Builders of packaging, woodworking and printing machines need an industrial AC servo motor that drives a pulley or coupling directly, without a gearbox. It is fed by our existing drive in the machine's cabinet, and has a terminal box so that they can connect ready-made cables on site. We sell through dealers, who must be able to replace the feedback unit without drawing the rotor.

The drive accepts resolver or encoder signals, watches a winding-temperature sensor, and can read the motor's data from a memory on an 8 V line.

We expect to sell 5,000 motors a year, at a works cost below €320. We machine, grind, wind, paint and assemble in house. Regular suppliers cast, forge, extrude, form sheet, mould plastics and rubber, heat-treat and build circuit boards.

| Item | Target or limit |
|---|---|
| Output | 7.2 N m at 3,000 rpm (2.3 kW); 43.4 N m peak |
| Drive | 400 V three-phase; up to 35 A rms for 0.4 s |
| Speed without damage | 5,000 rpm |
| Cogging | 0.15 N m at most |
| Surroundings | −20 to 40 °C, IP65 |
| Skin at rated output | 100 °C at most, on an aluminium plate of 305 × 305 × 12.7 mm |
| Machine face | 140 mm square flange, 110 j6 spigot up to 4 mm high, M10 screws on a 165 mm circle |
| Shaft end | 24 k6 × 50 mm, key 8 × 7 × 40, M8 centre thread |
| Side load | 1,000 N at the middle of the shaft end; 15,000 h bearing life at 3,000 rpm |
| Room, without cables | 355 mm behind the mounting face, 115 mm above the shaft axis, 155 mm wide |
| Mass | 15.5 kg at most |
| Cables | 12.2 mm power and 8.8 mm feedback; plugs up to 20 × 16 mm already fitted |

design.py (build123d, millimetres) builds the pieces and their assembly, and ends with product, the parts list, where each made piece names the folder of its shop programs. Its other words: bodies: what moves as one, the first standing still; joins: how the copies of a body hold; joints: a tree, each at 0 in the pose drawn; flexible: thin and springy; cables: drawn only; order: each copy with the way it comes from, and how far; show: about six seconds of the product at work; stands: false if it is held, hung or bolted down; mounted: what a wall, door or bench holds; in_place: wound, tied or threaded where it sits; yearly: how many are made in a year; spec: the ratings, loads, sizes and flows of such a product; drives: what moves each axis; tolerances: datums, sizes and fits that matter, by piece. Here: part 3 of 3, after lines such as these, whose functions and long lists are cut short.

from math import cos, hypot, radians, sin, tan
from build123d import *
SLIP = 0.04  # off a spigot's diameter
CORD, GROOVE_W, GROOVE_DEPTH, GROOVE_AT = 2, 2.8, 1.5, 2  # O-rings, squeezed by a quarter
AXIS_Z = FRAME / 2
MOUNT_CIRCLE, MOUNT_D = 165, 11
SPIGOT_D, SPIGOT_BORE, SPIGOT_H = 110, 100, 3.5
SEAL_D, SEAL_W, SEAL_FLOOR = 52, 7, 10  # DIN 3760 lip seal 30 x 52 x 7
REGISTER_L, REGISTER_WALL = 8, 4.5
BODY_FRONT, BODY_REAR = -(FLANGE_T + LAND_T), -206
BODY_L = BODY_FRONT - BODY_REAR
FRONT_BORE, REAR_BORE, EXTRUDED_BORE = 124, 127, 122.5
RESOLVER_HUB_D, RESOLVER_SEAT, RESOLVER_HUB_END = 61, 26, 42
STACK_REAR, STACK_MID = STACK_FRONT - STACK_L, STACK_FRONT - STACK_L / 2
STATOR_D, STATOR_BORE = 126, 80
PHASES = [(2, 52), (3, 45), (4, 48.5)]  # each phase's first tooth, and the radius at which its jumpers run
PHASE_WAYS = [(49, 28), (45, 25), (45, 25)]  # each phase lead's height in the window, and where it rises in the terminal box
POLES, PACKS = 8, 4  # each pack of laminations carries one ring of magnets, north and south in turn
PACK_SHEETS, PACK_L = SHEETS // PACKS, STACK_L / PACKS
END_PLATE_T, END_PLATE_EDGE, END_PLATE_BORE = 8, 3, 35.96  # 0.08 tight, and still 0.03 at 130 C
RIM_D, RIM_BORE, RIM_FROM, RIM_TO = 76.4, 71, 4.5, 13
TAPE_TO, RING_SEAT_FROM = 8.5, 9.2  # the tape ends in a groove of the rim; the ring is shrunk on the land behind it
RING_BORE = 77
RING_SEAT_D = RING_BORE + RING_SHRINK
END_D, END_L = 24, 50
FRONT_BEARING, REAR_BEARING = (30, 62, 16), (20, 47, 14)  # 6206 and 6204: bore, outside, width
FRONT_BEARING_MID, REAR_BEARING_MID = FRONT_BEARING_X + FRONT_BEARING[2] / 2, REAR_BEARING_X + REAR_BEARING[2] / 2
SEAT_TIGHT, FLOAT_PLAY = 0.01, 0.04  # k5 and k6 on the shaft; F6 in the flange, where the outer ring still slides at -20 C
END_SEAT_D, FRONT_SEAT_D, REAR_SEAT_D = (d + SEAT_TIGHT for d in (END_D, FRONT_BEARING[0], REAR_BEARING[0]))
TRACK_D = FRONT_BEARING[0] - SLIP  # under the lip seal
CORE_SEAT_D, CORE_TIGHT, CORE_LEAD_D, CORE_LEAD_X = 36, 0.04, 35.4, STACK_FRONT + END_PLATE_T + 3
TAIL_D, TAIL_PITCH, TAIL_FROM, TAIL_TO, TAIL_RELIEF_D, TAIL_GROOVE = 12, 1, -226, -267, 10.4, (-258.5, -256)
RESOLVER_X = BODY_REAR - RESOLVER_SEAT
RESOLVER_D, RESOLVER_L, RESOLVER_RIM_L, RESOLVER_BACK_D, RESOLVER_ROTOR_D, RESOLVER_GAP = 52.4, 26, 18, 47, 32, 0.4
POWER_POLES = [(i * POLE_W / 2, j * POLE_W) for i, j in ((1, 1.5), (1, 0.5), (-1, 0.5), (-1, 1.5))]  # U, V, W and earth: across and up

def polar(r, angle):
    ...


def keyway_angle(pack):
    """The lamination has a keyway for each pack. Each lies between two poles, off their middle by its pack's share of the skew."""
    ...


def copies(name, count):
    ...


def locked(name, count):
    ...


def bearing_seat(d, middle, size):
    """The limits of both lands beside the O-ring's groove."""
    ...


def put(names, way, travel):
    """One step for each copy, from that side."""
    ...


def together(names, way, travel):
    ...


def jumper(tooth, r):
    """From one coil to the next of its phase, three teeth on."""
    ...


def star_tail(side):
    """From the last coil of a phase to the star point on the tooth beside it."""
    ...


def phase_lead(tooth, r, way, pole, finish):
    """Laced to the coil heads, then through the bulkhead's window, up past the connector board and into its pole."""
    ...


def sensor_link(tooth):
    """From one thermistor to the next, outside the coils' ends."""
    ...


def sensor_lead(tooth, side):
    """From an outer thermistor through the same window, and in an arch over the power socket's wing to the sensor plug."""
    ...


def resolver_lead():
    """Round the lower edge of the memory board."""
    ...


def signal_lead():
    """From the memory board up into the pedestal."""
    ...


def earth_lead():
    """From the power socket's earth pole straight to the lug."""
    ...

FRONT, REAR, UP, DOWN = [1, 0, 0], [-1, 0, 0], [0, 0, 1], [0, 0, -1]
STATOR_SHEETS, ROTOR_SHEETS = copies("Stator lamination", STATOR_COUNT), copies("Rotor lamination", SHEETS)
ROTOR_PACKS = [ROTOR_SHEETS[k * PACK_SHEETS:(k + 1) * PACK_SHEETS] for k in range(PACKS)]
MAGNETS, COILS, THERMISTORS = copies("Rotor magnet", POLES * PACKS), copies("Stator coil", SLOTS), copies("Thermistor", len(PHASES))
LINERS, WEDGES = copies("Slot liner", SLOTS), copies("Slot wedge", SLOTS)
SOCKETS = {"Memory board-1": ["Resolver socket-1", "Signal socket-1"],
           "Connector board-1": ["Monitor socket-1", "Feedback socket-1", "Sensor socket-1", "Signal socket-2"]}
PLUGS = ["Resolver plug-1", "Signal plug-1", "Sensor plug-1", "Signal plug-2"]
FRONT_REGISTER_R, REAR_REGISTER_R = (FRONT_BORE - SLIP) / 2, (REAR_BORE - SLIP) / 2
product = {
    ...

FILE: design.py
    # Rails, all from the servo drive in its cabinet:
    #   inverter, 3 x 400 V, 6.9 A rms at standstill, 35 A rms for 0.4 s: power socket, three phase leads, coils, jumpers, star point
    #   resolver excitation, 7 V 10 kHz, 50 mA; sine and cosine go to the drive's resolver input: feedback socket, signal lead, memory board, resolver lead
    #   8 V, 10 mA, brought to 5 V on the memory board for its EEPROM: feedback socket, signal lead
    # The three thermistors go in series to the drive's temperature input, by sensor leads and monitor socket.
    # The earth lead joins the power socket's fourth pole to the housing. That pole takes the power cable's screen too; the feedback cable's is earthed at the drive.
    "cables": [
        *[jumper(tooth + 3 * k, r) for tooth, r in PHASES for k in range(3)], star_tail(1), star_tail(-1),
        *[phase_lead(*phase, *rest) for phase, *rest in zip(PHASES, PHASE_WAYS, POWER_POLES, ("black plastic", "brown plastic", "red plastic"))],
        *[sensor_link(tooth) for tooth, _ in PHASES[:-1]], sensor_lead(PHASES[0][0], 1), sensor_lead(PHASES[-1][0], -1),
        resolver_lead(), signal_lead(), earth_lead(),
    ],
    "order": [
        {"group": "stator", "steps": [
            {"put": STATOR_SHEETS[:1]}, *put(STATOR_SHEETS[1:], FRONT, 10), *put(["End insulator-1"], FRONT, 20), *put(["End insulator-2"], REAR, 20),
            *together(LINERS, REAR, 150), {"put": COILS, "in_place": "wound"}, *together(WEDGES, REAR, 150), *together([*THERMISTORS, "Star point-1"], REAR, 20)]},
        *[{"group": f"pack {k + 1}", "steps": [{"put": pack[:1]}, *put(pack[1:], FRONT, 10)]} for k, pack in enumerate(ROTOR_PACKS)],
        # Packs and end plates go on hot
        {"group": "rotor", "steps": [
            {"put": ["Shaft-1"]}, *put(["End plate-2"], FRONT, 240), *put(["Core key-1"], UP, 15),
            *[step for k in range(PACKS) for step in put([f"@pack {k + 1}"], FRONT, 220 - k * PACK_L)], *put(["End plate-1"], FRONT, 110),
            *[step for k, name in enumerate(MAGNETS) for step in put([name], [0, *polar(1, 90 - keyway_angle(k // POLES) + k * 360 / POLES)], 20)],
            {"put": ["Rotor bandage-1"], "in_place": "wound"}, *put(["Bandage ring-1"], FRONT, 110), *put(["Bandage ring-2"], REAR, 110),
            *together(["Front bearing inner ring-1", "Front bearing outer ring-1"], FRONT, 90), *put(["Front circlip-1"], FRONT, 75)]},
        {"group": "rear end", "steps": [
            {"put": ["Rear housing-1"]}, *put(["Rear bearing O-ring-1"], FRONT, 25), *together(["Rear bearing inner ring-1", "Rear bearing outer ring-1"], FRONT, 35),
            *put(["Bore circlip-1", "Rear O-ring-1"], FRONT, 25)]},
        {"group": "front end", "steps": [{"put": ["Front flange-1"]}, *put(["Wave washer-1", "Front bearing O-ring-1", "Front O-ring-1"], REAR, 30)]},
        {"group": "memory", "steps": [{"put": ["Memory board-1"]}, *together(SOCKETS["Memory board-1"], REAR, 10)]},
        {"group": "terminals", "steps": [
            {"put": ["Connector board-1"]}, *together(SOCKETS["Connector board-1"][:3], UP, 10), *put(["Signal socket-2", "Signal plug-2"], DOWN, 20)]},
        {"group": "cover", "steps": [{"put": ["Rear cover-1"]}, *put(["Cover O-ring-1"], FRONT, 15)]},
        {"group": "lid", "steps": [{"put": ["Box lid-1"]}, *put(["Lid gasket-1"], DOWN, 10)]},
        {"group": "cable clamp", "steps": [{"put": ["Entry plate-1"]}, *put(["Entry jaw-1", "Jaw screw, thread lock-1"], DOWN, 25)]},
        {"put": ["Body-1"]}, *put(["@stator"], REAR, 180), *put(["Stator screw, thread lock-1"], [0, 1, 0], 15),
        # The stator's leads are drawn through the window while the bore is empty. Then the rotor is lowered in from the front, between
        # a centre in its shaft end and a mandrel on its tail, which runs through the rear bearing and keeps the magnets off the teeth
        *put(["@rear end"], REAR, 40), *put(["@rotor"], FRONT, 270), *put(["Rear circlip-1"], REAR, 90),
        *put(["@front end"], FRONT, 95), *together(copies("Tie bolt", 4), REAR, 215), *put(["Shaft seal-1"], FRONT, 70), *put(["Key-1"], UP, 15),
        *put(["Resolver spacer-1"], REAR, 90), *together(["Resolver stator-1", "Resolver rotor-1"], REAR, 90), *put(["Resolver nut, thread lock-1"], REAR, 60),
        *together(copies("Resolver clamp", 3), REAR, 70), *together(locked("Clamp screw", 3), REAR, 70), *together(locked("Board post", 3), REAR, 70),
        *put(["@memory"], REAR, 45), *together(locked("Board screw", 3), REAR, 45),
        *put(["@terminals"], UP, 40), *together(locked("Board screw", 5)[3:], UP, 25), *together(locked("Block post", 2), UP, 25),
        *put(["Toothed washer-1", "Earth lug-1", "Earth screw-1", "Power socket-1"], UP, 25), *together(locked("Block screw", 2), UP, 25), *put(["Sensor plug-1"], UP, 30),
        *together(PLUGS[:2], REAR, 40), *put(["@cover"], REAR, 30), *together(locked("Cover screw", 4), REAR, 25),
        *put(["@lid"], UP, 30), *together(locked("Lid screw", 4), UP, 45),
        *put(["Lower grommet-1", "Upper grommet-1", "@cable clamp"], REAR, 15), *together(locked("Entry screw", 2), REAR, 25), *put(["Rating plate-1"], [0, 1, 0], 10),
    ],
    "show": [{"move": {"shaft": 90}, "seconds": 0.8}, {"move": {"shaft": 180}, "seconds": 0.8}, {"move": {"shaft": -180}, "seconds": 1.4},
             {"move": {"shaft": 1080}, "seconds": 3, "steady": True}],
    "tolerances": {
        "Shaft": {"general": "ISO 2768-mK", "features": [
            {"at": [END_SEAT_D / 2, 0, END_L / 2], "size": [-0.008, 0.005], "ra": 0.8},  # k6
            {"at": [TRACK_D / 2, 0, -SEAL_FLOOR], "size": "h8", "ra": 0.4},  # seal track
            {"at": [FRONT_SEAT_D / 2, 0, FRONT_BEARING_MID], "size": [-0.008, 0.001], "ra": 0.4},  # k5
            {"at": [REAR_SEAT_D / 2, 0, REAR_BEARING_MID], "size": [-0.008, 0.001], "ra": 0.4},  # k5
            {"at": [(CORE_SEAT_D + CORE_TIGHT) / 2, 0, STACK_MID], "size": "js6", "position": 0.02, "ra": 0.8},
            {"at": [(TAIL_D - SLIP) / 2, 0, RESOLVER_X - RESOLVER_L / 2], "size": "js7", "position": 0.05}]},  # resolver seat
        "Front flange": {"datums": [[0, FRONT_BORE / 2 + 3, BODY_FRONT], [FRONT_REGISTER_R, 0, BODY_FRONT - GROOVE_AT / 2]], "features": [
            {"at": [FRONT_REGISTER_R, 0, BODY_FRONT - GROOVE_AT / 2], "size": "js7"},
            *bearing_seat(FRONT_BEARING[1] + FLOAT_PLAY, FRONT_BEARING_MID, "JS6"),  # 62 F6
            {"at": [SEAL_D / 2, 0, SEAL_W / 2 - SEAL_FLOOR], "size": "H8", "position": 0.05, "ra": 1.6},
            {"at": [SPIGOT_D / 2, 0, SPIGOT_H / 2], "size": [-0.009, 0.013], "position": 0.05}]},  # j6
        "Rear housing": {"datums": [[0, -REAR_BORE / 2 - 3, 0], [REAR_REGISTER_R, 0, GROOVE_AT / 2]], "features": [
            {"at": [REAR_REGISTER_R, 0, GROOVE_AT / 2], "size": "js7"},
            *bearing_seat(REAR_BEARING[1], REAR_BEARING_MID - BODY_REAR, "H6"),
            {"at": [(RESOLVER_D + SLIP) / 2, 0, -(RESOLVER_SEAT + RESOLVER_HUB_END) / 2], "size": "JS7", "position": 0.05}]},
        "Body": {"features": [
            {"at": [0, STATOR_D / 2, STACK_MID - BODY_FRONT], "size": "JS7"},
            {"at": [0, FRONT_BORE / 2, -REGISTER_L / 2], "size": "H7", "position": 0.04},
            {"at": [0, REAR_BORE / 2, REGISTER_L / 2 - BODY_L], "size": "H7", "position": 0.04}]},
        "End plate": {"features": [
            {"at": [END_PLATE_BORE / 2, 0, END_PLATE_T / 2], "size": "JS7"}, {"at": [RING_SEAT_D / 2, 0, (RING_SEAT_FROM + RIM_TO) / 2], "size": "js7"}]},
        "Bandage ring": {"features": [{"at": [RING_BORE / 2, 0, (RING_SEAT_FROM + RIM_TO) / 2], "size": "JS7"}]},
    },
    "stands": False,
    "mounted": ["Front flange-1"],
    "spec": {"grams": 14000, "volts": 400, "watts": 2300, "ip": 65, "rpm": 5000, "celsius": [-20, 100], "ambient": 85,  # cold store to rated skin; air at the boards
             "mates": [["Front flange-1", f"PCD {MOUNT_CIRCLE}"]],
             "loads": [{"joint": "shaft", "newton_metres": 43.4}, {"on": "Shaft-1", "newtons": 1000, "way": DOWN, "at": [END_L / 2, 0, AXIS_Z]}]},
}
